Dear design office,

We build end-of-line packing equipment for food plants. More and more customers still stack cartons by hand. We want a collaborative palletizing robot, an arm on a lifting column, that we can set at the end of our conveyors. We expect to take 300 a year.

It picks cartons from our conveyor, whose belt is 600 mm above the floor and may slope up to 10 degrees in any direction. It stacks them on EUR pallets, 1,200 x 800 mm, one on each side with its long edge along the machine, up to 1.6 m above the floor. Cartons measure 300 x 200 or 400 x 300 mm, are 150 to 250 mm high and weigh up to 12 kg. We need five a minute. The payload is 20 kg including the gripper, carried with the tool hanging plumb. Some customers will fit their own gripper, so the tool face must follow ISO 9409-1-50-4-M6.

The machine may take up 2.05 x 1.25 m of floor, with everything that sticks out except the arm, and weigh 500 kg at most. Two people must be able to move it with a hand pallet truck whose lowered forks are 85 mm high.

Operators walk up to change pallets, so it has to suit ISO 10218 and ISO/TS 15066. We supply the area scanner or the fence. A carton must stay held through an emergency stop or a power cut. The machine must notice by itself when either pallet is missing.

Halls are damp and the machines are wiped down daily: IP54. On site there is single-phase 230 V, of which you may draw 3.3 kW, and air at 6 bar.

We understand that you have your own machining, sheet-metal, welding and assembly shops, and the usual suppliers for castings, forgings, mouldings, extrusions, rubber, gears, coatings, electronics and drives.

Kind regards,
Head of Engineering, packing lines

The designer's answer:

**What the far corner asks**

The pallets stop 560 mm either side of the arm's axis, centred 75 mm toward the conveyor. A 300 x 200 carton in the far corner then has its centre 525 mm along and 1,260 mm out, a radius of 1,365 mm. The lowest carton top is 144 + 150 = 294 mm above the floor and the highest 1,600, so the gripper must cover 1,306 mm of height there. The belt lies inside that range.

**Sharing the height between arm and column**

I take an upper arm of 770 mm and a forearm of 690. The tool hangs 196 mm to one side of the base axis, so the radius with a plumb tool is √(1,460² + 196²) = 1,473 mm. At 1,365 mm the arm alone covers 553 mm above and below the shoulder, 1,106 in all, which is 200 short. A stroke of 500 covers that with 300 to spare.

The shoulder travels from 1,228 to 1,728 mm above the floor, and the gripper's face hangs 491 below the wrist axis. Its limits at the far corner are 184 and 1,790 mm. Only 190 mm is left above a full stack, so the far rows of the top layer are set before the near ones.

**Five axes or six**

Five rotary axes stack cartons on a level pallet. A belt that slopes in any direction needs the tool to tilt out of the arm's plane, and a roll in the forearm gives that. So there are six.

**What each joint must hold**

Planetary gears are the alternative to strain wave reducers. Five arc minutes of backlash at 1,460 mm would be 2.1 mm at the wrist. Strain wave reducers avoid that, leave a hollow centre and bring their own crossed roller bearing. Three sizes serve the six joints in pairs: 40, 32 and 20.

- Shoulder: the payload takes 20 x 9.81 x 1.46 = 286 N m, and the links about as much again. My estimate is 580 N m against 586 rated. The motor would give 5 x 160 x 0.8 = 640; the reducer sets the limit.
- Base: it carries no weight about its axis. It has 5 x 100 x 0.8 = 400 N m to swing the arm.
- Elbow: payload and wrist take 24 x 9.81 x 0.69 = 162 N m, and the forearm brings it to about 200, against 275.
- Forearm roll: 24 x 9.81 x 0.159 = 37 N m against 275.
- Wrist pitch: tool and carton have a moment of about 11.3 kg m. At 30 degrees from plumb that is 55 N m against 64.
- Tool spin: it holds no weight with the tool plumb, and has 64 N m.

A tool held level would need 111 N m at the wrist, so the controller must keep a laden tool within 30 degrees of plumb. With the tool plumb it limits sideways acceleration to 5.5 m/s², which the base reaches at 120 degrees a second and a radius of 1.25 m; with the tool tilted, to less.

**Arm structure**

The upper arm is a 110 x 4 tube of 6061. At the shoulder's peak of 841 N m its bored ends see about 32 MPa. Between large joints, twelve M8 studs on a 150 mm circle, at 11 kN each and a friction of 0.15, hold 12 x 11,000 x 0.15 x 0.075 = 1,485 N m.

Joint housings have a side port, a cored room and a bulge for the leads. At 600 a year of each size, sand-cast A356 suits them, with seats, faces and threads machined. Die-casting tools need far larger numbers, and milling from solid would waste most of the block. The caps are injection-moulded ABS with one degree of draft. Flanges, carriers and shafts are turned.

**A column that sheds water**

A telescopic column would be shorter, but a second set of guides adds its play at the gripper. The cabinet has room for a single stage: a fixed steel mast, 160 x 80 x 8, inside a moving stainless sleeve 275 mm square. The guides are always covered.

Two 25 mm rails carry four blocks, 150 mm apart in height. The shoulder's peak puts 841 / 0.15 = 5.6 kN on a pair, or 2.8 kN a block. A belt lift would be faster, but a torn belt drops the arm. A 25 x 10 ball screw with a braked servo gives 3.2 x 2π / 0.01 x 0.9 = 1,800 N at 210 mm/s. The moving mass, about 140 kg laden, needs 1,400 N. Polyurethane buffers end the stroke 5 mm beyond its limits.

**Holding the carton**

Single suction cups miss when a carton lies off centre or has a taped seam. A foam pad with 54 cells of 26 mm is more tolerant, and its cells span 298 x 196 mm, so the smallest carton covers them all if it lies within a millimetre of centre. Fourteen kilograms need 137 N / 0.0287 m² = 4.8 kPa. A swing adds 14 x 5.5 = 77 N sideways; whether the ejector holds that on the site's 6 bar has to be worked out. A 1 mm orifice throttles each cell that is left open. The air valve is open at rest, so without power the vacuum stays on as long as the site's air does. A 330 mm stem lets the gripper set a 400 x 300 mm carton beside taller ones while the wrist stays above them. It overhangs the smallest carton by 25 and 15 mm, so those are stacked in even layers.

**Cables and hose**

A hose pack outside the arm would catch on cartons. Power cores, one bus cable and the 8 mm hose run through the 26 mm hollow shafts; only thinner leads go on through the wrist. The hose leaves the forearm 60 mm from the end of its tube. Rubber combs in each joint keep twist and pull off the plugs.

**Skid, cabinet and people**

The skid is welded from stainless tube. Its two beams leave 110 mm under the rails, and the guard round the lift servo stays 115 mm above the floor. Forks enter from the side, between the beams. Sideways, 430 kg x 0.48 m gives 206 kg m against tipping; the shoulder's peak equals 86, and the pull of a laden swing, about 220 N at a height of 1.73 m, adds 39. No ballast is needed, and two lugs take floor anchors. The cabinet is 2 mm steel, laser-cut, folded or rolled, and powder-coated, which needs no tooling at 300 a year.

Two contactors in series cut the arm's supply, the gate drivers and the brake coils. A safety controller compares two encoders on every joint of the arm and takes in the scanner or fence.

**Assembly and service**

The lift is built complete and bolted to the skid, followed by the wired back panel and the two cabinet shells. Each joint is built, run in and calibrated on the bench. Four of the six outputs sit on a neighbour's studs, where the nuts are tightened from outside and covered by a silicone band; the other two are screwed to the forearm and the tool flange. Harness, hose and caps go in last. With its guard off and the carriage propped, the lift servo comes out downward. The foam pad is a self-adhesive wear part.

**Check against the brief**

- Stack of 1.6 m: met, 1,790 mm at the far corner with the smallest carton. At 2.1 m the radius falls to 1,190 mm, so far corners are lost there.
- Payload 20 kg: to be tested, at full reach and for heat. With the tool plumb the shoulder has only 1% in hand there, on estimated masses. They must be weighed and the sum redone before release.
- Cartons of 12 kg: met by weight; stem and gripper weigh about 6 kg, which leaves 14.
- Belt at 600 mm, sloping 10 degrees: met. Carton tops lie at 750 to 850 mm, inside 184 to 1,790, and the tool may tilt 30 degrees.
- Five a minute: to be tested. A full stroke up and down takes 4.8 of the 12 s. The whole cycle is yet to be calculated.
- Floor space: met as drawn, about 1.8 x 1.12 m over sensor leads, pendant and pallet stops.
- Mass 500 kg: 430 kg estimated without air receiver and battery, to be weighed with them.
- Pallet truck: met, 110 mm clear for 85 mm forks.
- Tool face: met in face, recess and threads (63, 31.5, four M6 on 50), missed in the pin hole. A pin is pressed into it; it must be 6 H7 and free.
- Carton held through a stop or power cut: met through a stop, missed in a power cut. There it stays held only as long as the site's air stays on, and the compressor may stop with the power. Before release it needs an air receiver behind a non-return valve, and a battery for controls, brakes and drives, that last until the machine has set its carton down; both have to be sized, and take room and weight. The model still lacks the receiver, its non-return valve and the battery.
- Missing pallet noticed: met. A sensor on each side rail looks outward at the pallet's top boards, which the stops keep 13 mm from its lens; its range is 300. A sensor looking ahead of the nose would have a shorter lead, but would leave the far pallet unwatched. The far sensor's lead runs about 0.9 m, across the deck in front of the nose.
- 3.3 kW: to be tested. The arm's supply gives 3.0 kW, or 4.5 for 5 s, before losses, and the lift takes 0.38. Together they exceed the limit, so the controller needs a cap on the total draw, still to be set.
- IP54: to be tested. The felt round the moving column is the weak place and needs a rubber lip; the open 8 mm drain in the servo guard needs a drain plug rated IP54.
- ISO 10218 and ISO/TS 15066: to be tested, with contact forces measured on site. The safety controller doesn't read the lift's encoder, so it can't watch the tool's height; the lift needs two encoders wired to it.

design.py (build123d, millimetres) builds the pieces and their assembly, and ends with product, the parts list, where each made piece names the folder of its shop programs. Its other words: bodies: what moves as one, the first standing still; joins: how the copies of a body hold; joints: a tree, each at 0 in the pose drawn; after: joints that move first; holds_by: the pair that keeps a setting, or hand, or load; stops: copies that meet at the end of a range; couples: gears, screws, belts and cables; cables: drawn only; order: each copy with the way it comes from, and how far; show: about six seconds of the product at work; yearly: how many are made in a year; spec: the ratings, loads, sizes and flows of such a product; drives: what moves each axis; tools: tool points with their payload; unit: two parts of one bought reducer or screw. Part 1 of 5:

FILE: design.py
"""Six-axis collaborative carton palletizer on a servo lift column. The origin lies on the floor, under the base axis."""
import math
from collections import defaultdict
from types import SimpleNamespace as Sizes

from build123d import *


# ---------------------------------------------------------------- Screws and fits
PITCH = {2.5: 0.45, 3: 0.5, 4: 0.7, 5: 0.8, 6: 1, 8: 1.25, 12: 1.75}
TAP_DRILL = {2.5: 2.05, 3: 2.5, 4: 3.3, 5: 4.2, 6: 5, 8: 6.8, 12: 10.2}
CLEARANCE = {2.5: 2.9, 3: 3.4, 4: 4.5, 5: 5.5, 6: 6.6, 8: 9, 12: 13.5}
HEAD = {2.5: 4.5, 3: 5.5, 4: 7, 5: 8.5, 6: 10, 8: 13, 12: 18}  # ISO 4762
KEY = {2.5: 2, 3: 2.5, 4: 3, 5: 4, 6: 5, 8: 6, 12: 10}
COUNTERBORE = {2.5: 5, 3: 6.5, 4: 8, 5: 10, 6: 11, 8: 15}
NUT = {5: (8, 4.7), 6: (10, 5.2), 8: (13, 6.8)}  # ISO 4032: across flats, height
SLIP, BOND, PRESS = 0.04, 0.06, 0.03  # on the diameter: play of a pilot, glue line, interference
CLOSE, NOSE_FIT = 0.03, 0.01  # mean play of the pilots that centre a wave generator in its reducer: H7/h6 and H5/h4
STATOR_BOND = 0.15  # a glue line that follows the warm aluminium, where a shrink fit would let go
CLINCH_HOLE = 5.4  # for self-clinching nuts M4
BEARING_GRIP = 0.015  # k5 journal, N7 seat
LEAD_IN, THIN_LEAD_IN = 0.5, 0.3
DRILL_POINT = 118

# ---------------------------------------------------------------- Skid
SKID_FRONT, SKID_REAR, SKID_W = -622, 1090, 960
RAIL, BEAM_H, TUBE_WALL = 80, 110, 3
FRONT_BEAM_W, REAR_BEAM_W, REAR_BEAM_X = 60, 100, 935
END_CAP_T, DECK_T = 3, 4
DECK = BEAM_H + RAIL + DECK_T
RAIL_FRONT = SKID_FRONT + 2 * DECK_T
RAIL_LEN = SKID_REAR - END_CAP_T - RAIL_FRONT
CROSS_X = (RAIL_FRONT + RAIL / 2, -200, 270, REAR_BEAM_X)
BED_W, BED_T = 500, 12
LUG_LEN, LUG_W, LUG_T, LUG_Y, ANCHOR_HOLE = 70, 70, 12, 440, 18
PLUG_AT, PLUG_D = (1050, 428), 36
BRACKET_W, BRACKET_LEG, BRACKET_ARM, BRACKET_T = 40, 30, 70, 4
SENSOR_X, SENSOR_T, LENS_Z = -480, 11, 133  # an empty pallet's top boards are 122 to 144 above the floor, EN 13698
PALLET_STOP_D, PALLET_STOP_LEN, PALLET_STOP_X, PALLET_STOP_Z = 25, 80, (-430, 280), 135
GUARD, GUARD_H, GUARD_DRAIN, GUARD_FLANGE, GUARD_SCREWS = 100, 57, 8, 150, 126  # round the lift servo, and clear of the forks
COUPLER_AF = 15

# ---------------------------------------------------------------- Cabinet
CABINET_W, SHEET = 724, 2
NOSE_CENTRE, NOSE_R = (-150, 445), 308
FRONT_SLOPE, REAR_SLOPE = 27, 20
RIDGE_X, RIDGE_R, BACK_X, BACK_R = 520, 80, 1085, 120
SEAM_X, SEAM_GAP = 130, 3
FOOT_FLANGE, FOOT_BOLT_Y = 35, 380
NOSE_BOLTS = [-315 + 195 * k for k in range(3)]
REAR_BOLTS = [180 + 215 * k for k in range(5)]
DOOR_X, DOOR_Z, DOOR_W, DOOR_H, DOOR_GAP = 310, 308, 600, 560, 3
HINGE_OUT, HINGE_BACK, HINGE_LEN, HINGE_Z = 32, 11, 24, 170  # the pin, from the opening's edge and from the outer face
GOOSENECK_R, GOOSENECK_T = 58, 5
STIFFENERS_AT = ((0, 240), (180, 240), (90, 220), (270, 195))  # turned about the door's middle, and how far out from it
DOOR_GASKET_T, DOOR_GASKET_W, DOOR_PROUD = 3, 10, 2  # the door stands out by the squeezed gasket
LATCH_AT, BUSH_D = (852, 590), 22
STRIP_W, STRIP_LEN, ROOF_STRIP_LEN, STIFFENER, STIFFENER_LEN, STOP_LAP, DOOR_FRAME_W = 40, 716, 195, 20, 470, 14, 32
NOSE_GLAND_X, NOSE_GLAND_Z, NOSE_GLAND = -370, (470, 368, 266), 20
ROOF_GLAND = (-60, 280)
CONDUIT_D = 25
GLAND_BORE = {20: 8.2, 32: CONDUIT_D + 0.2}  # closed down on hose and conduit
COLUMN_GAP, COLLAR_W, WIPER_W, WIPER_T = 5, 6, 25, 4
DAM_H, DAM_FOOT = 8, 10  # behind the column
FAN_X, FAN_Z, FAN, FAN_HOLE, FAN_SCREWS = 330, (700, 530), 150, 122, 136  # the lower fan blows in, the upper one out
REGULATOR_AT, REGULATOR_SCREWS, AIR_GLAND = (990, 430), (-36, 36), (990, 620)
SCREEN_AT, SCREEN, SCREEN_HOLE, SCREEN_SCREWS = (290, 0), (200, 280), (170, 250), (186, 266)  # down the rear slope
STOP_AT, RELEASE_AT, MODE_AT = (400, 230), (400, -230), (330, -230)
CRADLE_AT, CRADLE, CRADLE_SCREWS, PENDANT, PENDANT_GLAND = (130, 600), (160, 110, 2), 100, (230, 160, 40), (130, 450)  # on the back wall
SWITCH_AT, MAINS_AT = (-200, 700), (-200, 300)  # in the back wall
INLET, INLET_SCREWS, INLET_HOLE, INLET_DEPTH = 75, 60, 45, 20  # IEC 60309 panel inlet, 16 A
PANEL_AT, PANEL_W, PANEL_H, PANEL_T, PANEL_FOOT, PANEL_GUSSET = (630, 120), 700, 640, 4, 50, (150, 30)
PANEL_BOLTS = (-250, 0, 230)
DIN_AT, DIN_LEN = 330, 600
DUCT_AT, DUCT, DUCT_PITCH = (200, 430), (620, 40, 60), 30
EARTH_AT, DECK_EARTH = (-310, 40), (400, -60)

# ---------------------------------------------------------------- Lift
COLUMN_TOP, STROKE, OVERTRAVEL = 1520, 500, 5
SLEEVE, SLEEVE_T, SLEEVE_H, SLEEVE_SCREWS, SLEEVE_PLAY = 275, 1.5, 760, 184, 0.4
TOP_T = 19.5  # ground from 20
FOOT_LEN, FOOT_W, FOOT_T = 300, 460, 14.5  # ground from 15
FOOT_TOP = DECK + FOOT_T
FOOT_BOLTS = [(x, y) for x in (-120, 0, 120) for y in (-200, 200)]
MAST_X, MAST_D, MAST_W, MAST_WALL, MAST_TOP, MAST_CAP_T, MAST_CAP_LEN = 45, 80, 160, 8, 976, 8, 110
MAST_CENTRE = MAST_X + MAST_D / 2
MAST_PLUG_T, MAST_PLUG_PLAY, MAST_PLUG_BEVEL, MAST_PLUG_R, MAST_HEAD_ROOM = 19.5, 0.4, 7, 7.5, 22
MAST_BOLTS, MAST_DOWELS = [(x, y) for x in (-18, 18) for y in (-36, 0, 36)], ((0, -58), (0, 58))
BUFFER_D, BUFFER_H, BUFFER_Y = 25, 15, 14
SEAT_DEPTH = 1.5
GUIDE_Y, GUIDE_W, GUIDE_H, GUIDE_FROM, GUIDE_LEN, GUIDE_PITCH = 52, 23, 22, 214, 760, 60  # HGR25 rail
BLOCK_W, BLOCK_LEN, BLOCK_H, BLOCK_HOLES, BLOCK_Z = 48, 84, 40, 35, (775, 925)  # HGH25CA block
CARRIAGE_W, CARRIAGE_T = 190, 15
CARRIAGE_FROM = FOOT_TOP + BUFFER_H + OVERTRAVEL + STROKE
CARRIAGE_BACK = MAST_X + 2 * SEAT_DEPTH - BLOCK_H
CARRIAGE_FRONT = CARRIAGE_BACK - CARRIAGE_T
CARRIAGE_LEN = COLUMN_TOP - TOP_T - CARRIAGE_FROM
STOP_BLOCK_D, STOP_BLOCK_W, STOP_BLOCK_H, STOP_BLOCK_STEP = 34, 50, 45, (10, 15)  # on the carriage's back, between the guide blocks
STOP_BLOCK_SCREWS = [(y, 19) for y in (-15, 15)]
STOP_BLOCK_Z = MAST_TOP - BUFFER_H - OVERTRAVEL - STOP_BLOCK_H
MAST_CAP_FRONT = CARRIAGE_BACK + STOP_BLOCK_STEP[0] - MAST_CENTRE
UPPER_BUFFERS = [(MAST_CAP_FRONT + BUFFER_D / 2, side * BUFFER_Y) for side in (-1, 1)]
CHEEK_Y, CHEEK_T, CHEEK_DEPTH, CHEEK_TIP, CHEEK_TAPER = 82, 6, 110, 40, 170
COVER_T, COVER_FROM, RIB_Z, RIB_HOLE = 4, 955, 1000, 36  # they close the carriage into a box, which takes the torque of J1
SCREW_X, SCREW_D, SCREW_LEAD, SCREW_TOP = -70, 25, 10, 996  # SFS2510
SCREW_POCKET = (32, 14)  # under the top plate: takes the screw's end when the buffers are squeezed
NUT_D, NUT_LEN, NUT_FLANGE, NUT_FLANGE_T, NUT_CIRCLE = 40, 62, 62, 12, 51
NUT_BRACKET_Z, NUT_BRACKET_W, NUT_BRACKET_H, NUT_BRACKET_NOSE = 940, 55, 40, 33
NUT_BRACKET_SCREWS = [(y, z) for y in (-15, 15) for z in (10, 30)]
SERVO, SERVO_LEN, SERVO_PILOT, SERVO_CIRCLE, SERVO_SHAFT, SERVO_OPENING = 80, 165, 70, 90, 19, 92  # 80 frame
LANTERN_D, LANTERN_W, LANTERN_H = 100, 140, 95
CLAMP_Y, CLAMP_Z, CLAMP_SEAT, COUPLING_Z = 14.5, (9, 41), 5, 7
PILLAR_D, PILLAR_H, PILLARS = 20, 80, [(x, y) for x in (-35, 35) for y in (-58, 58)]
SERVO_Z = FOOT_TOP + PILLAR_H
SCREW_FROM = SERVO_Z + 37
SUPPORT_PILOT, SUPPORT_CIRCLE, SUPPORT_DEPTH, SUPPORT_FLANGE, JOURNAL, SCREW_END = 57, 70, 20, 22, 20, 17  # FK20
GREASER, GREASER_AT, GREASER_SCREWS, NIPPLE_AT = (64, 34, 24), (38, 21), (-8, 20), -23  # on the near cheek, its nipple below the sleeve
GREASE_LINE_D, GREASE_PITCH, GREASE_HOLE = 4, 6, 10
SWITCH_PAST, SWITCH_SCREWS = 2, (62, 76)  # each limit switch trips beyond the stroke and before the buffer
SWITCH_Z = (CARRIAGE_FROM - STROKE - SWITCH_PAST, 300, CARRIAGE_FROM + SWITCH_PAST)  # lower limit, home, upper limit

# ---------------------------------------------------------------- Arm
BASE, BASE_T, BASE_H, BASE_BOLTS, BASE_BORE, BASE_WEB = 190, 48, 96, 154, 164, 22
BASE_RELIEF, RELIEF_IN, RELIEF_DEPTH, BASE_CORNER, BASE_DRAFT = (96, 20), 7, 4, 8, 1.5
BASE_DOWELS = ((83, -58), (-83, 58))
SOCKET, SOCKET_Z, SOCKET_HOLE = (88, 68, 22), 25, 25
SOCKET_SCREWS = [(y, z) for y in (-37, 37) for z in (12, 38)]
UPPER_ARM, FOREARM = 770, 690
UPPER_D, FORE_D, LINK_WALL, SPIGOT, SPIGOT_WALL, SPIGOT_WEB = 110, 90, 4, 40, 5, 14
TUBE_CUT, TUBE_BOND, KEY_HOLE = 1.5, 0.15, 11  # on the diameter: bored out of a tube's ends, and the glue line there
SHOULDER_FLANGE, ELBOW_FLANGE, FOREARM_FLANGE, WRIST_SOCKET = (170, 18), (146, 16), (138, 12), (FORE_D, 6)
TOOL_FLANGE_D, TOOL_FLANGE_T, TOOL_PILOT, TOOL_RECESS = 63, 14, 31.5, 6  # ISO 9409-1-50-4-M6
STEM_D, STEM_WALL, STEM_LEN, STEM_FLANGE_T, STEM_HUB = 22, 5, 330, 8, (30, 22)
STEM_SEAT, STEM_SUNK, STEM_PIN, STEM_PIN_Z = 21.4, 2, (4, 8), 15  # turned ends, pressed in and pinned
GRIPPER_LEN, GRIPPER_W, GRIPPER_H, GRIPPER_ROOF, GRIPPER_RIM, GRIPPER_RIB = 350, 230, 30, 5, 14, 76
GRIPPER_CORNER, GRIPPER_EDGE, POCKET_R = 5, 1, 12
GASKET_T, VALVE_PLATE_T, FOAM_T, FOAM_KEY_HOLE = 1, 6, 15, 4
VACUUM_SENSOR_H, SENSOR_LEAD_D = 20, 2.5  # in the foot of the stem
CELLS, CELL_PITCH, CELL_D, ORIFICE = (9, 6), 34, 26, 1
EJECTOR_X, INLET_Y, EXHAUST_Y, AIR_PORT = 125, 75, -40, 13.2  # G1/4
EJECTOR_SCREWS, PORT_RING, PORT_GROOVE, SEAL_RING_T = (48, -13), (17, 2), (2.7, 1.5), 1.5  # an O-ring's bore and cord, its groove's width and depth

# Shared by all joints. Heights in a joint are measured from its output face; its side port looks along +x.
STEP_SLOPE, TAIL = 10, 0.82
BAND_T, BAND_GAP, BAND_STRETCH = 2.5, 1, 0.02  # the flat rubber ring over the nuts between two joints
SEAL_IN, DIAPHRAGM_ROOM = 0.5, 1
CAP_WALL, CAP_DRAFT, CAP_GASKET, CAP_GAP = 2.5, 1, 2, 1.25
FLOOR_STOCK, FLOOR_R, PILOT_LEN, BOSS = 2, 2, 5, 7
CARRIER_FLANGE_T, WINDING, BEARING_W = 6, 6, 7
SHIELD_T, SHIELD_PILOT, SPRING_GAP, SHIM_T = 12, 6, 1.2, 0.3
BRAKE_H, HUB_H, HUB_WALL, RING_H, READ_GAP = 16, 22, 4, 4, 1.4  # a code ring runs 0.5 over its chip
BOARD_POST, PLATE_POST, BOARD_T, CABLE_PLATE_T = 28, 14, 1.6, 1.5
STUD_RELIEF = 1  # under a standoff's stud
GAP_PAD_T, GAP_PAD_SQUEEZE, HEAT_M, HEAT_SINK, LEG_PITCH = 1.5, 0.3, 2.5, 7, 15
HEAT_H = BOARD_POST - GAP_PAD_T + GAP_PAD_SQUEEZE
CORD, GROOVE_W, GROOVE_DEPTH = 1.5, 2, 1.2
LEAD_ANGLE, LEAD_NOTCH = 150, 7
HOSE_D, GROMMET_D, GROMMET_IN, GROMMET_ANGLE = 8, 12, 60, 55  # the hose leaves the forearm near the wrist
SLEEVE_SEAT, SLEEVE_LEN, SLEEVE_RIM = 1, 10, 1
RING_HUB_GRIP, RING_HUB_LIP, SHAFT_STEP = 9, 1, 0.6
ZERO_SPOT, ZERO_HOLE, ZERO_FROM_END, CONE_TIP = 2.4, 1.5, 2, 0.75  # in an output shaft, for the cone point that clocks its encoder
COMB_T, COMB_GRIP, COMB_WALL, COMB_SLIT, TIE_T, TIE_W, SPOKE_W = 4, 0.4, 1.5, 0.8, 0.9, 3.6, 4
NECK_SEAMS, NECK_SEAM, NECK_CHAMFER = (42,), (2, 1.6), 1  # round the necks of the wrist
SOCKETS = {"port bus": 40, "shaft bus": 100, "motor": LEAD_ANGLE, "brake": 204, "outlet": 227, "shaft power": 257, "port power": 320}  # round a drive board
# A board's socket with its plug in it. The large plugs are angled, so that their leads leave sideways under the cap. The thin pins of the PH series aren't drawn
CONNECTORS = {
    "Arm power connector": Sizes(what="keyed board socket XT60H with angled plug, 35 A, 60 A peak", size=(16, 8.4, 29.5), pitch=7.2, holes=[4.5] * 2, entry=25, grams=9),
    "Arm motor connector": Sizes(what="keyed board socket MR60 with angled plug, 3-pole, 30 A", size=(21, 8.2, 29.5), pitch=6.6, holes=[3.6] * 3, entry=25, grams=12),
    "Wrist power connector": Sizes(what="keyed board socket XT30 with plug, 15 A", size=(10.2, 5.2, 18), pitch=5, holes=[1.8] * 2, entry=0, grams=2),
    "Wrist motor connector": Sizes(what="keyed board socket MR30 with plug, 3-pole, 15 A", size=(11.2, 5.1, 18), pitch=3.5, holes=[1.8] * 3, entry=0, grams=3),
    "Bus connector": Sizes(what="keyed board socket PH with plug, 6-pole, 100 V 2 A", size=(13.9, 4.5, 8), pitch=2, holes=[], entry=0, grams=1),
    "Bus terminator": Sizes(what="keyed board socket PH with terminating plug, 6-pole, 120 ohm", size=(13.9, 4.5, 8), pitch=2, holes=[], entry=0, grams=1),
    "Brake connector": Sizes(what="keyed board socket PH with plug, 2-pole, 100 V 2 A", size=(5.9, 4.5, 8), pitch=2, holes=[], entry=0, grams=0.4),
    "Sensor connector": Sizes(what="keyed board socket PH with plug, 3-pole, 100 V 2 A", size=(7.9, 4.5, 8), pitch=2, holes=[], entry=0, grams=0.5),
}


def bolts(count, circle, m, length=0, start=None):
    """A bolt circle. Unless told otherwise, the holes straddle the x axis."""
    return Sizes(count=count, circle=circle, m=m, length=length, start=180 / count if start is None else start)


def joint_sizes(**given):
    """One size of joint, with the heights of its stack."""
    j = Sizes(**given)
    j.neck = j.flange_t  # the housing begins where the output flange meets the reducer
    j.band_d = j.d - 2
    j.rim_d = j.band_d - 2 * BAND_T
    j.band_bore = math.floor(j.rim_d * (1 - BAND_STRETCH))
    j.gear_top = j.flange_t + j.gear_len
    j.web_top = j.gear_top + j.web
    j.wave_at = j.flange_t + 12
    j.nose_at = j.wave_at + 8
    j.floor = j.web_top + 3
    j.front_bearing_at = j.floor - BEARING_W - 0.5
    j.stator_at = j.floor + 1
    j.shield_at = j.stator_at + j.stator_len + 1
    j.barrel_top = j.shield_at + SHIELD_PILOT
    j.shield_top = j.shield_at + SHIELD_T
    j.rear_bearing_at = j.shield_top - BEARING_W
    j.board_at = j.shield_top + BOARD_POST
    j.plate_at = j.board_at + BOARD_T + PLATE_POST
    j.boss_at = j.plate_at + CABLE_PLATE_T + j.cap_post
    j.motor_ring_at = j.board_at - READ_GAP - RING_H
    j.output_ring_at = j.board_at + BOARD_T + READ_GAP
    j.tube_top = j.output_ring_at + RING_HUB_GRIP
    return j


# The rear end of a joint: hollow shaft and its seal, rear bearing, code rings and board. J1 to J4 share one, J5 and J6 another.
# tracks: diameters of a code ring's master and nonius track. heat: the heat bridge's radius, thickness and width.
# comb: diameter of the cable comb over the shaft, and width of the one on the port's side. riser_r: where the leads from the port pass the board.
ARM_END = Sizes(name="Arm", tube_d=30, tube_bore=26, shaft_bore=32, seal=(37, 4), bearing=("6808", 40, 52), hub_seat=38,
                ring_seat=37, ring_d=56, pole_pairs=64, tracks=(52.15, 44.95), board_d=112, board_hole=4.3, posts=bolts(3, 101, 4), post_af=7,
                heat=(49.3, 10, 40), socket_r=37, core_d=4, bus_d=5, motor_lead_d=6, comb=(32, 30), comb_hole=26, riser_r=59, shim_d=47, feeds=3,
                connectors=dict(power="Arm power", motor="Arm motor", bus="Bus", brake="Brake", outlet="Wrist power"))
WRIST_END = Sizes(name="Wrist", tube_d=16, tube_bore=13, shaft_bore=18, seal=(22, 3), bearing=("6805", 25, 37), hub_seat=23,
                  ring_seat=20, ring_d=34, pole_pairs=32, tracks=(30.56, 23.36), board_d=76, board_hole=3.2, posts=bolts(3, 66, 3), post_af=5.5,
                  heat=(33.2, 8, 25), socket_r=23.5, core_d=2.5, bus_d=4, motor_lead_d=4, comb=(22, 18), comb_hole=17, riser_r=40.5, shim_d=28, feeds=1,
                  connectors=dict(power="Wrist power", motor="Wrist motor", bus="Bus", brake="Brake", outlet="Sensor"))

LARGE = joint_sizes(
    name="Large", end=ARM_END, d=180, wall=6, axis_z=112, port=104, port_web=23, top=222, step=32, bulge=24, seam=204, slant=16, cap_r=11,
    pilot=44, dowel=(8, 16), dowel_r=43, studs=bolts(12, 150, 8, 28), rim_bolts=bolts(12, 150, 8, 20), thread=15.5,
    hub_d=133, rim_t=8, flange_t=22, seal_w=11, web=14, web_bore=110,
    gear_size=40, gear_d=170, gear_len=53, gear_ring=34, gear_out=140, gear_bore=104, wave_len=18,  # after SHG-40-2SH, its lengths
    ring_bolts=bolts(12, 158, 6, 45), out_bolts=bolts(16, 122, 6, 25), wave_bolts=bolts(6, 43, 3, 10),
    carrier_d=158, barrel_d=131, carrier_bolts=bolts(6, 148, 5, 16, 0), shield_bolts=bolts(3, 123, 4, 12, 0),
    stator_d=115, stator_bore=74, stator_len=45, rotor_bore=56, bearing=("6810", 50, 65),
    brake_d=88, brake_bolts=bolts(3, 80, 4, 25, 30), cap_post=16, watts=1500, motor_nm=5, brake_nm=6, grams=(2500, 2000, 600, 1620, 560, 560, 120))
MEDIUM = joint_sizes(
    name="Medium", end=ARM_END, d=150, wall=5, axis_z=93, port=86, port_web=18, top=188, step=27, bulge=18, seam=170, slant=16, cap_r=9,
    pilot=40, dowel=(6, 12), dowel_r=34, studs=bolts(12, 130, 6, 22), rim_bolts=bolts(12, 130, 6, 20), thread=12,
    hub_d=112, rim_t=7, flange_t=18, seal_w=8, web=10, web_bore=90,
    gear_size=32, gear_d=142, gear_len=42, gear_ring=26, gear_out=114, gear_bore=83, wave_len=14,  # after SHG-32-2SH, its lengths
    ring_bolts=bolts(12, 132, 5, 35), out_bolts=bolts(16, 100, 5, 20), wave_bolts=bolts(6, 43, 3, 10),
    carrier_d=129, barrel_d=108, carrier_bolts=bolts(6, 121, 4, 14, 0), shield_bolts=bolts(3, 101, 4, 12, 0),
    stator_d=94, stator_bore=60, stator_len=30, rotor_bore=46, bearing=("6810", 50, 65),
    brake_d=80, brake_bolts=bolts(3, 72, 4, 25, 30), cap_post=16, watts=750, motor_nm=2.9, brake_nm=4, grams=(1500, 1130, 310, 720, 200, 420, 110))
SMALL = joint_sizes(
    name="Small", end=WRIST_END, d=98, wall=4.5, axis_z=95, port=64, port_web=16, top=190, step=47, bulge=16, seam=150, slant=19, cap_r=6,
    pilot=24, dowel=(4, 10), dowel_r=20, studs=bolts(8, 81, 5, 18), rim_bolts=bolts(6, 60, 6, 16), thread=11.5,
    hub_d=70, rim_t=5, flange_t=15, seal_w=7, web=10, web_bore=56,
    gear_size=20, gear_d=90, gear_len=34, gear_ring=22, gear_out=72, gear_bore=52, wave_len=12,  # after SHG-20-2SH, its lengths
    ring_bolts=bolts(12, 84, 3, 30), out_bolts=bolts(16, 62, 3, 16), wave_bolts=bolts(4, 28, 3, 10),
    carrier_d=86, barrel_d=72, carrier_bolts=bolts(4, 79, 3, 12, 0), shield_bolts=bolts(3, 66, 3, 12, 0),
    stator_d=60, stator_bore=40, stator_len=46, rotor_bore=30, bearing=("6807", 35, 47),
    brake_d=58, brake_bolts=bolts(3, 50, 3, 25, 30), cap_post=16, watts=400, motor_nm=1.3, brake_nm=1.5, grams=(420, 300, 90, 400, 120, 220, 50))
BASE_BRAKE_NM = 4  # J1 holds no weight, and a softer brake spares the stem
ROLL_BOLTS, SPIN_BOLTS = bolts(8, 110, 6, 16, 0), bolts(8, 47, 4, 20)
TOOL_BOLTS = bolts(4, 50, 6, 20)
UPPER_TUBE = UPPER_ARM - LARGE.port - MEDIUM.port - SHOULDER_FLANGE[1] - ELBOW_FLANGE[1]
FORE_TUBE = FOREARM - MEDIUM.axis_z - SMALL.port - FOREARM_FLANGE[1] - WRIST_SOCKET[1]

SWING, UPPER_RISE, FORE_RISE, ROLL, TILT, SPIN = 13.5, 30.5, -78.5, -24, 2, -35

# Switchgear on the back panel: what it is, width, height, depth, grams, place on the panel
PANEL_UNITS = {
    "Robot controller": ("robot controller 24 V 30 W, CANopen with termination, EtherCAT, TCP/IP, 16 I/O", 180, 130, 70, 1800, (-225, 540)),
    "Arm supply": ("power supply 230 V to 48 V 3000 W, 150% for 5 s", 280, 127, 127, 4500, (15, 540)),
    "Logic supply": ("power supply 230 V to 48 V 150 W", 160, 97, 30, 480, (-30, 105)),
    "Braking shunt": ("shunt regulator 48 V 300 W, 3 kW peak, with resistor", 70, 130, 50, 700, (200, 540)),
    "Lift drive": ("servo drive 230 V 1 kW, EtherCAT, two-channel STO, safe brake output, built-in braking resistor 50 ohm 80 W", 60, 140, 150, 1500, (270, 540)),
    "Mains filter": ("mains filter 250 V 20 A", 60, 90, 45, 500, (-150, 105)),
    "Air valve": ("3/2 solenoid valve G1/4 24 V 3 W, normally open", 30, 90, 40, 250, (255, 105)),
    "Pressure switch": ("pressure switch 0 to 10 bar 24 V", 30, 60, 35, 90, (195, 105)),
}
RAIL_UNITS = {
    "Breaker": ("circuit breaker 2-pole 230 V C16", 36, 85, 70, 240, -263),
    "Control supply": ("power supply 230 V to 24 V 240 W, DIN rail", 63, 125, 113, 1000, -208),
    "Safety relay": ("safety controller 24 V, PL d, CAN, monitors speed, zone and torque, eight two-channel inputs, delayed outputs", 68, 99, 114, 450, -138),
    "First contactor": ("contactor 3-pole, 48 V DC 80 A, coil 24 V, mirror contact", 55, 122, 120, 900, -75),
    "Second contactor": ("contactor 3-pole, 48 V DC 80 A, coil 24 V, mirror contact, with suppressor", 55, 122, 120, 910, -19),
    "Bus fuse": ("fuse holder 3-pole 14 x 51, DIN rail, with three DC fuses 35 A", 80, 108, 77, 390, 49.5),
    "Branch fuses": ("fuse block 6 ways 5 x 20, DIN rail, with DC fuses 3 x 2 A and 3 x 4 A", 36, 72, 72, 110, 262),
    "Terminal block": ("terminal block 48 ways on two levels, 1.5 to 16 mm2, with earth, DIN rail", 150, 60, 48, 400, 165),
}

STAND, HANG = (Align.CENTER, Align.CENTER, Align.MIN), (Align.CENTER, Align.CENTER, Align.MAX)
X, Y, Z = Vector(1, 0, 0), Vector(0, 1, 0), Vector(0, 0, 1)
CUT = Mode.SUBTRACT


# ================================================================ Sketches and features that pieces share
def sin(a):
    return math.sin(math.radians(a))


def cos(a):
    return math.cos(math.radians(a))


def tan(a):
    return math.tan(math.radians(a))


def polar(r, angle, z=0):
    return Vector(r * cos(angle), r * sin(angle), z)


def around(b, z=0, plane=Plane.XY):
    """The centres of a bolt circle."""
    return [plane.from_local_coords(polar(b.circle / 2, b.start + 360 * k / b.count, z)) for k in range(b.count)]


def corners(a, b):
    return [(x, y) for x in (-a / 2, a / 2) for y in (-b / 2, b / 2)]


def outline(points, plane=Plane.XY):
    with BuildSketch(plane) as sketch:
        with BuildLine():
            Polyline(*points, close=True)
        make_face()
    return sketch.sketch


def half_section(points):
    """Radius and height, to be revolved about z."""
    return outline(points, Plane.XZ)


def stepped(steps, side, lead=LEAD_IN):
    """The contour of a turned outside (side 1) or bore (-1) from (height, diameter) steps, each outer corner with its lead-in."""
    points = []
    for k, ((z0, d), (z1, after)) in enumerate(zip(steps, steps[1:])):
        before = steps[k - 1][1] if k else None
        c0, c1 = (lead if other is None else max(0, min(lead, side * (d - other) / 2)) for other in (before, after))
        points += [(d / 2 - side * c0, z0), (d / 2, z0 + c0), (d / 2, z1 - c1), (d / 2 - side * c1, z1)]
    return [p for k, p in enumerate(points) if k == 0 or math.dist(p, points[k - 1]) > 1e-6]


def turned(outside, bore, lead=LEAD_IN):
    return half_section(stepped(outside, 1, lead) + stepped(bore, -1, lead)[::-1])


def folded(points, t, radii, plane=Plane.XY):
    """The section of a sheet that lies left of a path, with these inner bend radii."""
    path = [Vector(p) for p in points]
    left = [Z.cross(b - a).normalized() for a, b in zip(path, path[1:])]
    other = [p + (m + n) * (t / (1 + m.dot(n))) for p, m, n in zip(path, left[:1] + left, left + left[-1:])]
    with BuildSketch(plane) as sketch:
        with BuildLine():
            Polyline(*path, *other[::-1], close=True)
        make_face()
        for k, r in enumerate(radii, 1):
            outer, inner = (path, other) if left[k - 1].cross(left[k]).Z > 0 else (other, path)
            fillet(sketch.vertices().sort_by_distance(inner[k])[0], r)
            fillet(sketch.vertices().sort_by_distance(outer[k])[0], r + t)
    return sketch.sketch


def drilled(spots, way, d, depth, **more):
    """Holes that enter at the spots and run along the way."""
    return Sizes(**{**dict(spots=[Vector(p) for p in spots], way=way, d=d, depth=depth, through=True, tap=0, ream=0, size_depth=depth, sink=None, cone=0), **more})


def cleared(spots, way, m, depth, sunk=False):
    return drilled(spots, way, CLEARANCE[m], depth, sink=(COUNTERBORE[m], m + 0.5) if sunk else None)


def tapped(spots, way, m, depth, through=False):
    return drilled(spots, way, TAP_DRILL[m], depth if through else depth + math.ceil(4 * PITCH[m]) / 2, tap=m, size_depth=depth, through=through)


def reamed(spots, way, d, depth, through=False):
    return drilled(spots, way, round(d) - 0.2, depth if through else depth + 1, ream=d, size_depth=depth, through=through)


def clinched(spots, way):
    return drilled(spots, way, CLINCH_HOLE, SHEET)


def make_holes(*sets):
    """Cuts sets of holes into the piece that is being built."""
    for h in sets:
        r = (h.tap or h.ream or h.d) / 2
        mouth = [(h.sink[0] / 2, 0), (h.sink[0] / 2, -h.sink[1]), (r, -h.sink[1])] if h.sink else [(h.cone / 2, 0), (r, r - h.cone / 2)] if h.cone else [(r, 0)]
        rest = [(h.d / 2, -h.size_depth), (h.d / 2, -h.depth)] if h.size_depth < h.depth else []
        end = [*rest, (0, -h.depth - (0 if h.through else h.d / 2 / tan(DRILL_POINT / 2)))]
        tool = Solid.revolve(half_section([(0, 0), *mouth, (r, -h.size_depth), *end]).face(), 360, Axis.Z)
        with Locations(*[Location(Plane(p, z_dir=-h.way)) for p in h.spots]):
            add(tool, mode=CUT)


def make_ring(outer, inner, height):
    with BuildPart() as ring:
        with BuildSketch():
            Circle(outer / 2)
            Circle(inner / 2, mode=CUT)
        extrude(amount=height)
    return ring.part


def make_box_tube(w, h, length, wall=TUBE_WALL, r=2 * TUBE_WALL):
    with BuildPart() as tube:
        with BuildSketch():
            RectangleRounded(w, h, r)
            RectangleRounded(w - 2 * wall, h - 2 * wall, r - wall, mode=CUT)
        extrude(amount=length)
    return tube.part


def make_flat(w, h, t, r=2):
    with BuildPart() as plate:
        with BuildSketch():
            RectangleRounded(w, h, r)
        extrude(amount=t)
    return plate.part


# ================================================================ Skid
def make_rail():
    return make_box_tube(RAIL, RAIL, RAIL_LEN)


def make_cross_member():
    return make_box_tube(RAIL, RAIL, SKID_W - 2 * RAIL)


def make_front_beam():
    return make_box_tube(FRONT_BEAM_W, BEAM_H, SKID_W - 2 * END_CAP_T)


def make_rear_beam():
    return make_box_tube(REAR_BEAM_W, BEAM_H, SKID_W - 2 * END_CAP_T)


def make_rail_cap():
    return make_flat(RAIL, RAIL, END_CAP_T, 2 * TUBE_WALL)


def make_front_beam_cap():
    return make_flat(FRONT_BEAM_W, BEAM_H, END_CAP_T, 2 * TUBE_WALL)


def make_rear_beam_cap():
    return make_flat(REAR_BEAM_W, BEAM_H, END_CAP_T, 2 * TUBE_WALL)


def make_anchor_lug():
    with BuildPart() as lug:
        with BuildSketch() as plan:
            Rectangle(LUG_LEN, LUG_W, align=(Align.MIN, Align.CENTER))
            fillet(plan.vertices().group_by(Axis.X)[-1], 20)
            with Locations((LUG_LEN - 30, 0)):
                Circle(ANCHOR_HOLE / 2, mode=CUT)
        extrude(amount=LUG_T)
    return lug.part


def make_pallet_stop():
    """Sets the pallet's distance from the rail, and keeps it off the sensor."""
    with BuildPart() as stop:
        Cylinder(PALLET_STOP_D / 2, PALLET_STOP_LEN, align=STAND)
    return stop.part


def make_servo_guard():
    return make_box_tube(GUARD, GUARD, GUARD_H)


def make_servo_guard_cap():
    with BuildPart() as cap:
        add(make_flat(GUARD, GUARD, END_CAP_T, 2 * TUBE_WALL))
        make_holes(drilled([(0, 0, 0)], Z, GUARD_DRAIN, END_CAP_T))
    return cap.part


def guard_flange_holes():
    return cleared([(x, y, 0) for x, y in corners(GUARD_SCREWS, GUARD_SCREWS)], Z, 6, END_CAP_T)


def make_servo_guard_flange():
    """With the guard unscrewed and the carriage propped, the servo drops to the floor and is tilted out under the skid."""
    with BuildPart() as flange:
        with BuildSketch():
            RectangleRounded(GUARD_FLANGE, GUARD_FLANGE, 10)
            RectangleRounded(SERVO_OPENING, SERVO_OPENING, 3, mode=CUT)
        extrude(amount=END_CAP_T)
        make_holes(guard_flange_holes())
    return flange.part


def under_mast(spots):
    return [(MAST_CENTRE + x, y) for x, y in spots]


def bed_plate_holes():
    return [tapped([(x, y, BED_T) for x, y in FOOT_BOLTS], -Z, 12, BED_T, True),
            tapped([(SCREW_X + x, y, BED_T) for x, y in corners(GUARD_SCREWS, GUARD_SCREWS)], -Z, 6, BED_T, True)]


def make_bed_plate():
    """Lies between two cross members and takes the bolts of the column's foot."""
    with BuildPart() as bed:
        with BuildSketch():
            with Locations(((CROSS_X[1] + CROSS_X[2]) / 2, 0)):
                Rectangle(CROSS_X[2] - CROSS_X[1] - RAIL, BED_W)
            with Locations((SCREW_X, 0)):
                RectangleRounded(SERVO_OPENING, SERVO_OPENING, 8, mode=CUT)
            with Locations(*under_mast(MAST_BOLTS)):
                Circle(MAST_HEAD_ROOM / 2, mode=CUT)
        extrude(amount=BED_T)
        make_holes(*bed_plate_holes())
    return bed.part


def deck_holes():
    return [cleared([(x, side * FOOT_BOLT_Y, 0) for x in NOSE_BOLTS + REAR_BOLTS for side in (-1, 1)], -Z, 8, DECK_T),
            cleared([(PANEL_AT[0] + x, PANEL_AT[1] - PANEL_FOOT / 2, 0) for x in PANEL_BOLTS], -Z, 8, DECK_T)]


def make_deck():
    """The deck, whose top is z = 0, and the apron that is folded down from it."""
    with BuildPart() as deck:
        extrude(folded([(SKID_REAR, 0), (SKID_FRONT, 0), (SKID_FRONT, 1 - DECK)], DECK_T, [DECK_T], Plane.XZ), SKID_W / 2, both=True)
        with BuildSketch():
            with Locations(*FOOT_BOLTS):
                Circle(CLEARANCE[12] / 2)
            with Locations((SCREW_X, 0)):
                RectangleRounded(SERVO_OPENING, SERVO_OPENING, 8)
            with Locations(*under_mast(MAST_BOLTS)):
                Circle(MAST_HEAD_ROOM / 2)
            with Locations(*[(PLUG_AT[0], side * PLUG_AT[1]) for side in (-1, 1)]):
                Circle(PLUG_D / 2)
        extrude(amount=-DECK_T, mode=CUT)
        make_holes(*deck_holes())
    return deck.part


SENSOR_SCREWS = [(BRACKET_ARM - 14 - 25.4 * k, 8) for k in range(2)]


def sensor_bracket_holes():
    return [cleared([(x, y, -BRACKET_T) for x, y in SENSOR_SCREWS], Z, 3, BRACKET_T)]


def make_sensor_bracket():
    with BuildPart() as bracket:
        extrude(folded([(BRACKET_ARM, 0), (0, 0), (0, -BRACKET_LEG)], BRACKET_T, [BRACKET_T], Plane.XZ), BRACKET_W / 2, both=True)
        make_holes(*sensor_bracket_holes())
    return bracket.part


# ================================================================ Cabinet, about the machine's origin
HALF_W = CABINET_W / 2
SIDE_FROM = DECK + 2 * SHEET  # where the foot flange's bend ends
NOSE_START = math.degrees(math.asin((NOSE_CENTRE[1] - SIDE_FROM) / (NOSE_R - SHEET))) + 180
NOSE_FOOT = math.degrees(math.asin((NOSE_CENTRE[1] - DECK) / NOSE_R)) + 180  # the skin stands on the deck, in the bead of sealant that runs round both shells


def nose_point(angle, inset=0):
    return NOSE_CENTRE[0] + (NOSE_R - inset) * cos(angle), NOSE_CENTRE[1] + (NOSE_R - inset) * sin(angle)


ROOF_X, ROOF_Z = nose_point(90 + FRONT_SLOPE)
ROOF = Plane((ROOF_X, 0, ROOF_Z), x_dir=(cos(FRONT_SLOPE), 0, sin(FRONT_SLOPE)), z_dir=(-sin(FRONT_SLOPE), 0, cos(FRONT_SLOPE)))
RIDGE_Z = ROOF_Z + (RIDGE_X - ROOF_X) * tan(FRONT_SLOPE)
EAVE_Z = RIDGE_Z - (BACK_X - RIDGE_X) * tan(REAR_SLOPE)
DESK = Plane((RIDGE_X, 0, RIDGE_Z), x_dir=(cos(REAR_SLOPE), 0, -sin(REAR_SLOPE)), z_dir=(sin(REAR_SLOPE), 0, cos(REAR_SLOPE)))
BACK = Plane((BACK_X, 0, 0), x_dir=Y, z_dir=X)
NEAR = Plane((0, -HALF_W, 0), x_dir=X, z_dir=-Y)
NOSE_END, REAR_START = SEAM_X - SEAM_GAP / 2, SEAM_X + SEAM_GAP / 2


def up_roof(x, inset=0):
    """How far up the front slope x lies, at this depth under the skin."""
    return (x - ROOF_X - inset * sin(FRONT_SLOPE)) / cos(FRONT_SLOPE)


def roof_point(x, inset=0):
    p = ROOF.from_local_coords((up_roof(x, inset), 0, -inset))
    return p.X, p.Z


def column_opening(gap, plane):
    with BuildSketch(plane) as sketch:
        with Locations((up_roof(0), 0)):
            RectangleRounded((SLEEVE + 2 * gap) / cos(FRONT_SLOPE), SLEEVE + 2 * gap, max(gap - 2, 1))
    return sketch.sketch


def make_nose_skin():
    with BuildPart() as skin:
        with BuildSketch(Plane.XZ):
            with BuildLine():
                for inset in (0, SHEET):
                    ThreePointArc(nose_point(NOSE_FOOT, inset), nose_point(180, inset), nose_point(90 + FRONT_SLOPE, inset))
                    Line(nose_point(90 + FRONT_SLOPE, inset), roof_point(NOSE_END + inset * sin(FRONT_SLOPE), inset))
                Line(nose_point(NOSE_FOOT), nose_point(NOSE_FOOT, SHEET))
                Line(roof_point(NOSE_END), roof_point(NOSE_END + SHEET * sin(FRONT_SLOPE), SHEET))
            make_face()
        extrude(amount=HALF_W, both=True)
        extrude(column_opening(COLUMN_GAP, ROOF), -SHEET, mode=CUT)
        make_holes(drilled([ROOF.from_local_coords((up_roof(ROOF_GLAND[0]), ROOF_GLAND[1]))], -ROOF.z_dir, 32.5, SHEET))
    return skin.part


def cradle_holes():
    return cleared([(side * CRADLE_SCREWS / 2, CRADLE[1] - 20, CRADLE[2]) for side in (-1, 1)], -Z, 4, CRADLE[2])


def rear_skin_holes():
    return [clinched([DESK.from_local_coords((SCREEN_AT[0] + x, SCREEN_AT[1] + y)) for x, y in corners(*SCREEN_SCREWS)], -DESK.z_dir),
            clinched([BACK.from_local_coords((MAINS_AT[0] + x, MAINS_AT[1] + y)) for x, y in corners(INLET_SCREWS, INLET_SCREWS)], -X),
            clinched([BACK.from_local_coords((CRADLE_AT[0] + p.X, CRADLE_AT[1] + p.Y)) for p in cradle_holes().spots], -X)]


def make_rear_skin():
    with BuildPart() as skin:
        path = [(BACK_X, DECK), (BACK_X, EAVE_Z), (RIDGE_X, RIDGE_Z), roof_point(REAR_START)]
        extrude(folded(path, SHEET, [BACK_R, RIDGE_R], Plane.XZ), HALF_W, both=True)
        extrude(column_opening(COLUMN_GAP, ROOF), -SHEET, mode=CUT)
        with BuildSketch(DESK):
            with Locations(SCREEN_AT):
                RectangleRounded(*SCREEN_HOLE, 3)
            with Locations(STOP_AT, RELEASE_AT, MODE_AT):
                Circle(BUSH_D / 2 + 0.25)
        extrude(amount=-SHEET, mode=CUT)
        make_holes(drilled([BACK.from_local_coords(SWITCH_AT)], -X, BUSH_D + 0.5, SHEET), drilled([BACK.from_local_coords(MAINS_AT)], -X, INLET_HOLE, SHEET),
                   drilled([BACK.from_local_coords(PENDANT_GLAND)], -X, NOSE_GLAND + 0.5, SHEET), *rear_skin_holes())
    return skin.part


def side_plane(side):
    """The side panel's middle plane; side -1 has the door."""
    return Plane((0, side * (HALF_W - SHEET / 2), 0), x_dir=X, z_dir=-Y)


def add_foot_flange(side, x0, x1, bolt_xs):
    path = [(side * (HALF_W - SHEET), SIDE_FROM + 1), (side * (HALF_W - SHEET), DECK), (side * (HALF_W + FOOT_FLANGE), DECK)]
    extrude(folded(path[::side], SHEET, [SHEET], Plane.YZ.offset(x0)), x1 - x0, dir=X)
    make_holes(drilled([(x, side * FOOT_BOLT_Y, DECK + SHEET) for x in bolt_xs], -Z, 10, SHEET))


def make_nose_side(side):
    toe = nose_point(NOSE_START, SHEET)
    with BuildPart() as panel:
        with BuildSketch(side_plane(side)):
            with BuildLine():
                ThreePointArc(toe, nose_point(180, SHEET), nose_point(90 + FRONT_SLOPE, SHEET))
                Polyline(nose_point(90 + FRONT_SLOPE, SHEET), roof_point(NOSE_END, SHEET), (NOSE_END, SIDE_FROM), toe)
            make_face()
            for z in NOSE_GLAND_Z if side < 0 else ():
                with Locations((NOSE_GLAND_X, z)):
                    Circle(NOSE_GLAND / 2 + 0.25, mode=CUT)
        extrude(amount=SHEET / 2, both=True)
        add_foot_flange(side, nose_point(NOSE_FOOT, SHEET)[0], NOSE_END, NOSE_BOLTS)
    return panel.part


def make_near_nose_side():
    return make_nose_side(-1)


def make_far_nose_side():
    return make_nose_side(1)


def rear_side_outline(side):
    back = BACK_X - SHEET
    ridge_x = RIDGE_X + SHEET * (1 / cos(FRONT_SLOPE) - 1 / cos(REAR_SLOPE)) / (tan(FRONT_SLOPE) + tan(REAR_SLOPE))
    ridge = roof_point(ridge_x, SHEET)
    eave = (back, ridge[1] - (back - ridge_x) * tan(REAR_SLOPE))
    with BuildSketch(side_plane(side)) as sketch:
        Polygon((REAR_START, SIDE_FROM), (back, SIDE_FROM), eave, ridge, roof_point(REAR_START, SHEET), align=None)
        fillet(sketch.vertices().sort_by_distance(ridge)[0], RIDGE_R)
        fillet(sketch.vertices().sort_by_distance(eave)[0], BACK_R)
    return sketch.sketch


def make_door_side():
    with BuildPart() as panel:
        extrude(rear_side_outline(-1), SHEET / 2, both=True)
        with BuildSketch(NEAR):
            with Locations((DOOR_X + DOOR_W / 2, DOOR_Z + DOOR_H / 2)):
                RectangleRounded(DOOR_W, DOOR_H, 3)
        extrude(amount=-SHEET, mode=CUT)
        add_foot_flange(-1, REAR_START, BACK_X - SHEET, REAR_BOLTS)
    return panel.part


def fan_side_holes():
    fans = [(FAN_X + x, HALF_W, z + y) for z in FAN_Z for x, y in corners(FAN_SCREWS, FAN_SCREWS)]
    return [clinched(fans, -Y), clinched([(REGULATOR_AT[0] + x, HALF_W, REGULATOR_AT[1]) for x in REGULATOR_SCREWS], -Y)]


def make_fan_side():
    with BuildPart() as panel:
        extrude(rear_side_outline(1), SHEET / 2, both=True)
        with BuildSketch(side_plane(1)):
            with Locations(*[(FAN_X, z) for z in FAN_Z]):
                RectangleRounded(FAN_HOLE, FAN_HOLE, 3)
            with Locations(AIR_GLAND):
                Circle(20.5 / 2)
        extrude(amount=SHEET / 2, both=True, mode=CUT)
        add_foot_flange(1, REAR_START, BACK_X - SHEET, REAR_BOLTS)
        make_holes(*fan_side_holes())
    return panel.part


DOOR_CENTRE = (DOOR_X + DOOR_W / 2, DOOR_Z + DOOR_H / 2)


def make_door():
    with BuildPart() as door:
        with BuildSketch():
            RectangleRounded(DOOR_W - 2 * DOOR_GAP, DOOR_H - 2 * DOOR_GAP, 2)
            with Locations((LATCH_AT[0] - DOOR_CENTRE[0], LATCH_AT[1] - DOOR_CENTRE[1])):
                Circle(BUSH_D / 2 + 0.25, mode=CUT)
        extrude(amount=SHEET)
    return door.part


def make_door_ring(inset, width, t):
    with BuildPart() as ring:
        with BuildSketch():
            RectangleRounded(DOOR_W - 2 * (inset - width), DOOR_H - 2 * (inset - width), 2)
            RectangleRounded(DOOR_W - 2 * inset, DOOR_H - 2 * inset, 3, mode=CUT)
        extrude(amount=t)
    return ring.part


def make_door_frame():
    """Seam-welded behind the opening; the door's gasket closes on it."""
    return make_door_ring(STOP_LAP, DOOR_FRAME_W, SHEET)


def make_door_gasket():
    """Laid round the door's back once the shell is coated."""
    return make_door_ring(DOOR_GAP + DOOR_GASKET_W, DOOR_GASKET_W, DOOR_GASKET_T)


def make_angle(high, wide, t, length):
    """Folded from a strip; its length runs along z."""
    with BuildPart() as angle:
        with BuildSketch():
            with BuildLine():
                for inset in (0, t):
                    Line((inset, high), (inset, 2 * t))
                    CenterArc((2 * t, 2 * t), 2 * t - inset, 180, 90)
                    Line((2 * t, inset), (wide, inset))
                Line((0, high), (t, high))
                Line((wide, 0), (wide, t))
            make_face()
        extrude(amount=length / 2, both=True)
    return angle.part


def make_door_stiffener():
    return make_angle(STIFFENER, STIFFENER, SHEET, STIFFENER_LEN)

def make_lap_strip():
    """Backs the seam between the shells, which is filled with a bead of MS polymer."""
    return make_flat(STRIP_W, STRIP_LEN, SHEET)


def make_roof_strip():
    """Backs the seam in the roof, on each side of the column."""
    return make_flat(STRIP_W, ROOF_STRIP_LEN, SHEET)


def make_column_frame(gap, width, t, keep=Keep.BOTTOM):
    """A frame round the column, parted at the seam between the shells."""
    with BuildPart() as frame:
        extrude(column_opening(gap + width, Plane.XY), t)
        extrude(column_opening(gap, Plane.XY), t, mode=CUT)
        split(bisect_by=Plane.YZ.offset(up_roof(NOSE_END) - 1), keep=keep)
    return frame.part


def make_column_collar():
    return make_column_frame(COLUMN_GAP, COLLAR_W, SLEEVE_T)


def make_column_wiper():
    return make_column_frame(0, WIPER_W, WIPER_T)


def make_rear_wiper():
    return make_column_frame(0, WIPER_W, WIPER_T, Keep.TOP)


def make_column_dam():
    """Seam-welded to the roof behind the column, it leads what runs down past the opening."""
    return make_angle(DAM_H, DAM_FOOT, SLEEVE_T, SLEEVE + 2 * (COLUMN_GAP + COLLAR_W))


def unit_screws(height):
    return [(0, -height / 2 - 6), (0, height / 2 + 6)]


def back_panel_holes():
    spots = [(x + u, y + v, 0) for _, _, h, _, _, (x, y) in PANEL_UNITS.values() for u, v in unit_screws(h)]
    spots += [(side * (DIN_LEN / 2 - 12), y, 0) for y in (DIN_AT, *DUCT_AT) for side in (-1, 1)]
    return [tapped(spots, -Z, 4, PANEL_T, True), cleared([EARTH_AT], -Z, 5, PANEL_T)]


def make_back_panel():
    """Its face is z = 0 and y is up; the gussets stand behind it and the foot in front."""
    half, (deep, narrow) = PANEL_W / 2, PANEL_GUSSET
    with BuildPart() as panel:
        extrude(folded([(half, -deep), (half, 0), (-half, 0), (-half, -deep)], PANEL_T, [PANEL_T, PANEL_T], Plane.XZ), PANEL_H, dir=Y)
        extrude(outline([(30, -deep), (PANEL_H, -narrow), (PANEL_H, -deep)], Plane.YZ), half, both=True, mode=CUT)
        with BuildSketch():
            Rectangle(PANEL_W - 50, 4 * PANEL_T)
            with Locations(*[(side * (half - 27), 0) for side in (-1, 1)]):
                SlotOverall(8 * PANEL_T, 4, rotation=90)
        extrude(amount=-PANEL_T, mode=CUT)
        extrude(folded([(0, PANEL_FOOT), (0, -PANEL_T), (2 * PANEL_T + 1, -PANEL_T)], PANEL_T, [PANEL_T], Plane.YZ), half - 29, both=True)
        make_holes(cleared([(x, PANEL_T, PANEL_FOOT / 2) for x in PANEL_BOLTS], -Y, 8, PANEL_T), *back_panel_holes())
    return panel.part


# ================================================================ Lift
def mast_foot_holes():
    return [tapped([(SCREW_X + x, y, FOOT_T) for x, y in PILLARS], -Z, 8, FOOT_T, True),
            tapped([(0, side * BUFFER_Y, FOOT_T) for side in (-1, 1)], -Z, 6, FOOT_T, True),
            cleared([(x, y, 0) for x, y in under_mast(MAST_BOLTS)], Z, 12, FOOT_T),
            reamed([(x, y, FOOT_T) for x, y in under_mast(MAST_DOWELS)], -Z, 8 - BEARING_GRIP, FOOT_T, True)]


def make_mast_foot():
    """One ground face carries both the mast and the screw's pillars, so that rails and screw stand parallel."""
    with BuildPart() as foot:
        with BuildSketch():
            RectangleRounded(FOOT_LEN, FOOT_W, 15)
            with Locations(*FOOT_BOLTS):
                Circle(CLEARANCE[12] / 2, mode=CUT)
            with Locations((SCREW_X, 0)):
                RectangleRounded(SERVO_OPENING, SERVO_OPENING, 8, mode=CUT)
        extrude(amount=FOOT_T)
        make_holes(*mast_foot_holes())
    return foot.part


MAST_LEN, MAST_R = MAST_TOP - FOOT_TOP, 1.5 * MAST_WALL
GUIDE_HOLES = [20 + GUIDE_PITCH * k for k in range(13)]
MAST_CAP_SCREWS = [*corners(MAST_D - MAST_WALL, 64), ((MAST_WALL - MAST_D) / 2, 0)]  # between the rail seats; the front three take the buffers' force
GUIDE_SEAT_W = GUIDE_W + 1
GUIDE_SEAT_Y = GUIDE_Y + 0.5  # each rail lies against the inner shoulder of its seat


def mast_holes():
    return [tapped([(SEAT_DEPTH - MAST_D / 2, side * GUIDE_Y, GUIDE_FROM - FOOT_TOP + z) for side in (-1, 1) for z in GUIDE_HOLES], X, 6, MAST_WALL - SEAT_DEPTH, True),
            tapped([(x, y, MAST_LEN) for x, y in MAST_CAP_SCREWS], -Z, 4, 14),
            tapped([(x - MAST_CENTRE, MAST_W / 2, z - FOOT_TOP) for z in SWITCH_Z for x in SWITCH_SCREWS], -Y, 4, MAST_WALL, True)]


def make_mast():
    with BuildPart() as mast:
        add(make_box_tube(MAST_D, MAST_W, MAST_LEN, MAST_WALL, MAST_R))
        with BuildSketch():
            with Locations(*[(-MAST_D / 2, side * GUIDE_SEAT_Y) for side in (-1, 1)]):
                Rectangle(2 * SEAT_DEPTH, GUIDE_SEAT_W)
        extrude(amount=MAST_LEN, mode=CUT)
        make_holes(*mast_holes())
    return mast.part


def mast_plug_holes():
    return [tapped([(x, y, 0) for x, y in MAST_BOLTS], Z, 12, MAST_PLUG_T, True), reamed([(x, y, 0) for x, y in MAST_DOWELS], Z, 8 + BEARING_GRIP, MAST_PLUG_T, True)]


def make_mast_plug(bevel=MAST_PLUG_BEVEL):
    """Its bevel and the mast's wall form a groove that is welded full in three TIG passes; ground square with the mast, the seam keeps a throat of the bevel's depth."""
    inset = 2 * MAST_WALL + MAST_PLUG_PLAY
    with BuildPart() as plug:
        add(make_flat(MAST_D - inset, MAST_W - inset, MAST_PLUG_T, MAST_PLUG_R))
        if bevel:
            chamfer(plug.edges().group_by(Axis.Z)[0], bevel)
        make_holes(*mast_plug_holes())
    return plug.part


def mast_cap_holes():
    return [cleared([(x, y, MAST_CAP_T) for x, y in MAST_CAP_SCREWS], -Z, 4, MAST_CAP_T), tapped([(x, y, MAST_CAP_T) for x, y in UPPER_BUFFERS], -Z, 6, MAST_CAP_T, True)]


def make_mast_cap():
    """Reaches over the carriage's stop block, and carries the two buffers that end the stroke."""
    with BuildPart() as cap:
        with BuildSketch():
            with Locations((MAST_CAP_FRONT, 0)):
                RectangleRounded(MAST_CAP_LEN, MAST_W, 6, align=(Align.MIN, Align.CENTER))
        extrude(amount=MAST_CAP_T)
        make_holes(*mast_cap_holes())
    return cap.part


BLOCK_SEAT_LEN = BLOCK_Z[1] + BLOCK_LEN / 2 + 10 - CARRIAGE_FROM
BLOCK_SEAT_Y = GUIDE_Y - BLOCK_W / 2  # the shoulder that the blocks lie against


def carriage_plate_holes():
    blocks = [(z - CARRIAGE_FROM + u, side * GUIDE_Y + v, 0) for z in BLOCK_Z for side in (-1, 1) for u, v in corners(BLOCK_HOLES, BLOCK_HOLES)]
    return [cleared(blocks, Z, 6, CARRIAGE_T), cleared([(NUT_BRACKET_Z - CARRIAGE_FROM + z, y, CARRIAGE_T) for y, z in NUT_BRACKET_SCREWS], -Z, 8, CARRIAGE_T),
            cleared([(STOP_BLOCK_Z - CARRIAGE_FROM + z, y, 0) for y, z in STOP_BLOCK_SCREWS], Z, 8, CARRIAGE_T)]


def make_carriage_plate():
    """x runs up the plate; the block seats are in its top face."""
    with BuildPart() as plate:
        with BuildSketch():
            Rectangle(CARRIAGE_LEN, CARRIAGE_W, align=(Align.MIN, Align.CENTER))
        extrude(amount=CARRIAGE_T)
        with BuildSketch(Plane.XY.offset(CARRIAGE_T)):
            with Locations(*[(0, side * (BLOCK_SEAT_Y + BLOCK_W / 2 + 1)) for side in (-1, 1)]):
                RectangleRounded(2 * BLOCK_SEAT_LEN, BLOCK_W + 2, 5)
        extrude(amount=-SEAT_DEPTH, mode=CUT)
        make_holes(*carriage_plate_holes())
    return plate.part


def stop_block_holes():
    return tapped([(0, y, z) for y, z in STOP_BLOCK_SCREWS], X, 8, 17)


def make_stop_block():
    """Meets the upper buffers, so that the guide blocks take no blow. Its step clears the heads of the nut bracket's screws."""
    depth, height = STOP_BLOCK_STEP
    with BuildPart() as block:
        Box(STOP_BLOCK_D, STOP_BLOCK_W, STOP_BLOCK_H, align=(Align.MIN, Align.CENTER, Align.MIN))
        with Locations((0, 0, STOP_BLOCK_H)):
            Box(depth, STOP_BLOCK_W, height, align=(Align.MIN, Align.CENTER, Align.MAX), mode=CUT)
        make_holes(stop_block_holes())
    return block.part


NUT_GREASE_Z = NUT_BRACKET_Z - NUT_FLANGE_T / 2
COVER_W, COVER_LEN = 2 * CHEEK_Y + CHEEK_T, COLUMN_TOP - TOP_T - COVER_FROM


def cheek_holes():
    return [tapped([(GREASER_AT[0] + x, GREASER_AT[1], CHEEK_T) for x in GREASER_SCREWS], -Z, 5, CHEEK_T, True)]


def make_carriage_cheek():
    """x runs up the carriage, y away from its plate."""
    with BuildPart() as cheek:
        with BuildSketch():
            Polygon((0, 0), (CARRIAGE_LEN, 0), (CARRIAGE_LEN, CHEEK_DEPTH), (CHEEK_TAPER, CHEEK_DEPTH), (0, CHEEK_TIP), align=None)
            with Locations((NUT_GREASE_Z - CARRIAGE_FROM, NUT_BRACKET_BACK)):
                Circle(GREASE_HOLE / 2, mode=CUT)
        extrude(amount=CHEEK_T)
        make_holes(*cheek_holes())
    return cheek.part


def make_carriage_cover():
    with BuildPart() as cover:
        Box(COVER_LEN, COVER_W, COVER_T, align=(Align.MIN, Align.CENTER, Align.MIN))
    return cover.part


def make_carriage_rib():
    """Keeps the box square at its open end; the ball screw passes through it."""
    with BuildPart() as rib:
        with BuildSketch():
            with Locations((NUT_BRACKET_BACK, 0)):
                Rectangle(CHEEK_DEPTH, 2 * CHEEK_Y, align=(Align.MAX, Align.CENTER))
            Circle(RIB_HOLE / 2, mode=CUT)
        extrude(amount=CHEEK_T)
    return rib.part


TOP_W = SLEEVE - 2 * (SLEEVE_T + SLEEVE_PLAY)
SLEEVE_SCREW_DROP = 12


def top_plate_holes():
    edges = [tapped([polar(TOP_W / 2, a, TOP_T - SLEEVE_SCREW_DROP) + polar(u * SLEEVE_SCREWS / 2, a + 90) for u in (-1, 1)], -polar(1, a), 6, 12) for a in range(0, 360, 90)]
    return [tapped([(x, y, TOP_T) for x, y in corners(BASE_BOLTS, BASE_BOLTS)], -Z, 12, TOP_T, True),
            reamed([(x, y, TOP_T) for x, y in BASE_DOWELS], -Z, 8 - BEARING_GRIP, TOP_T, True), *edges]
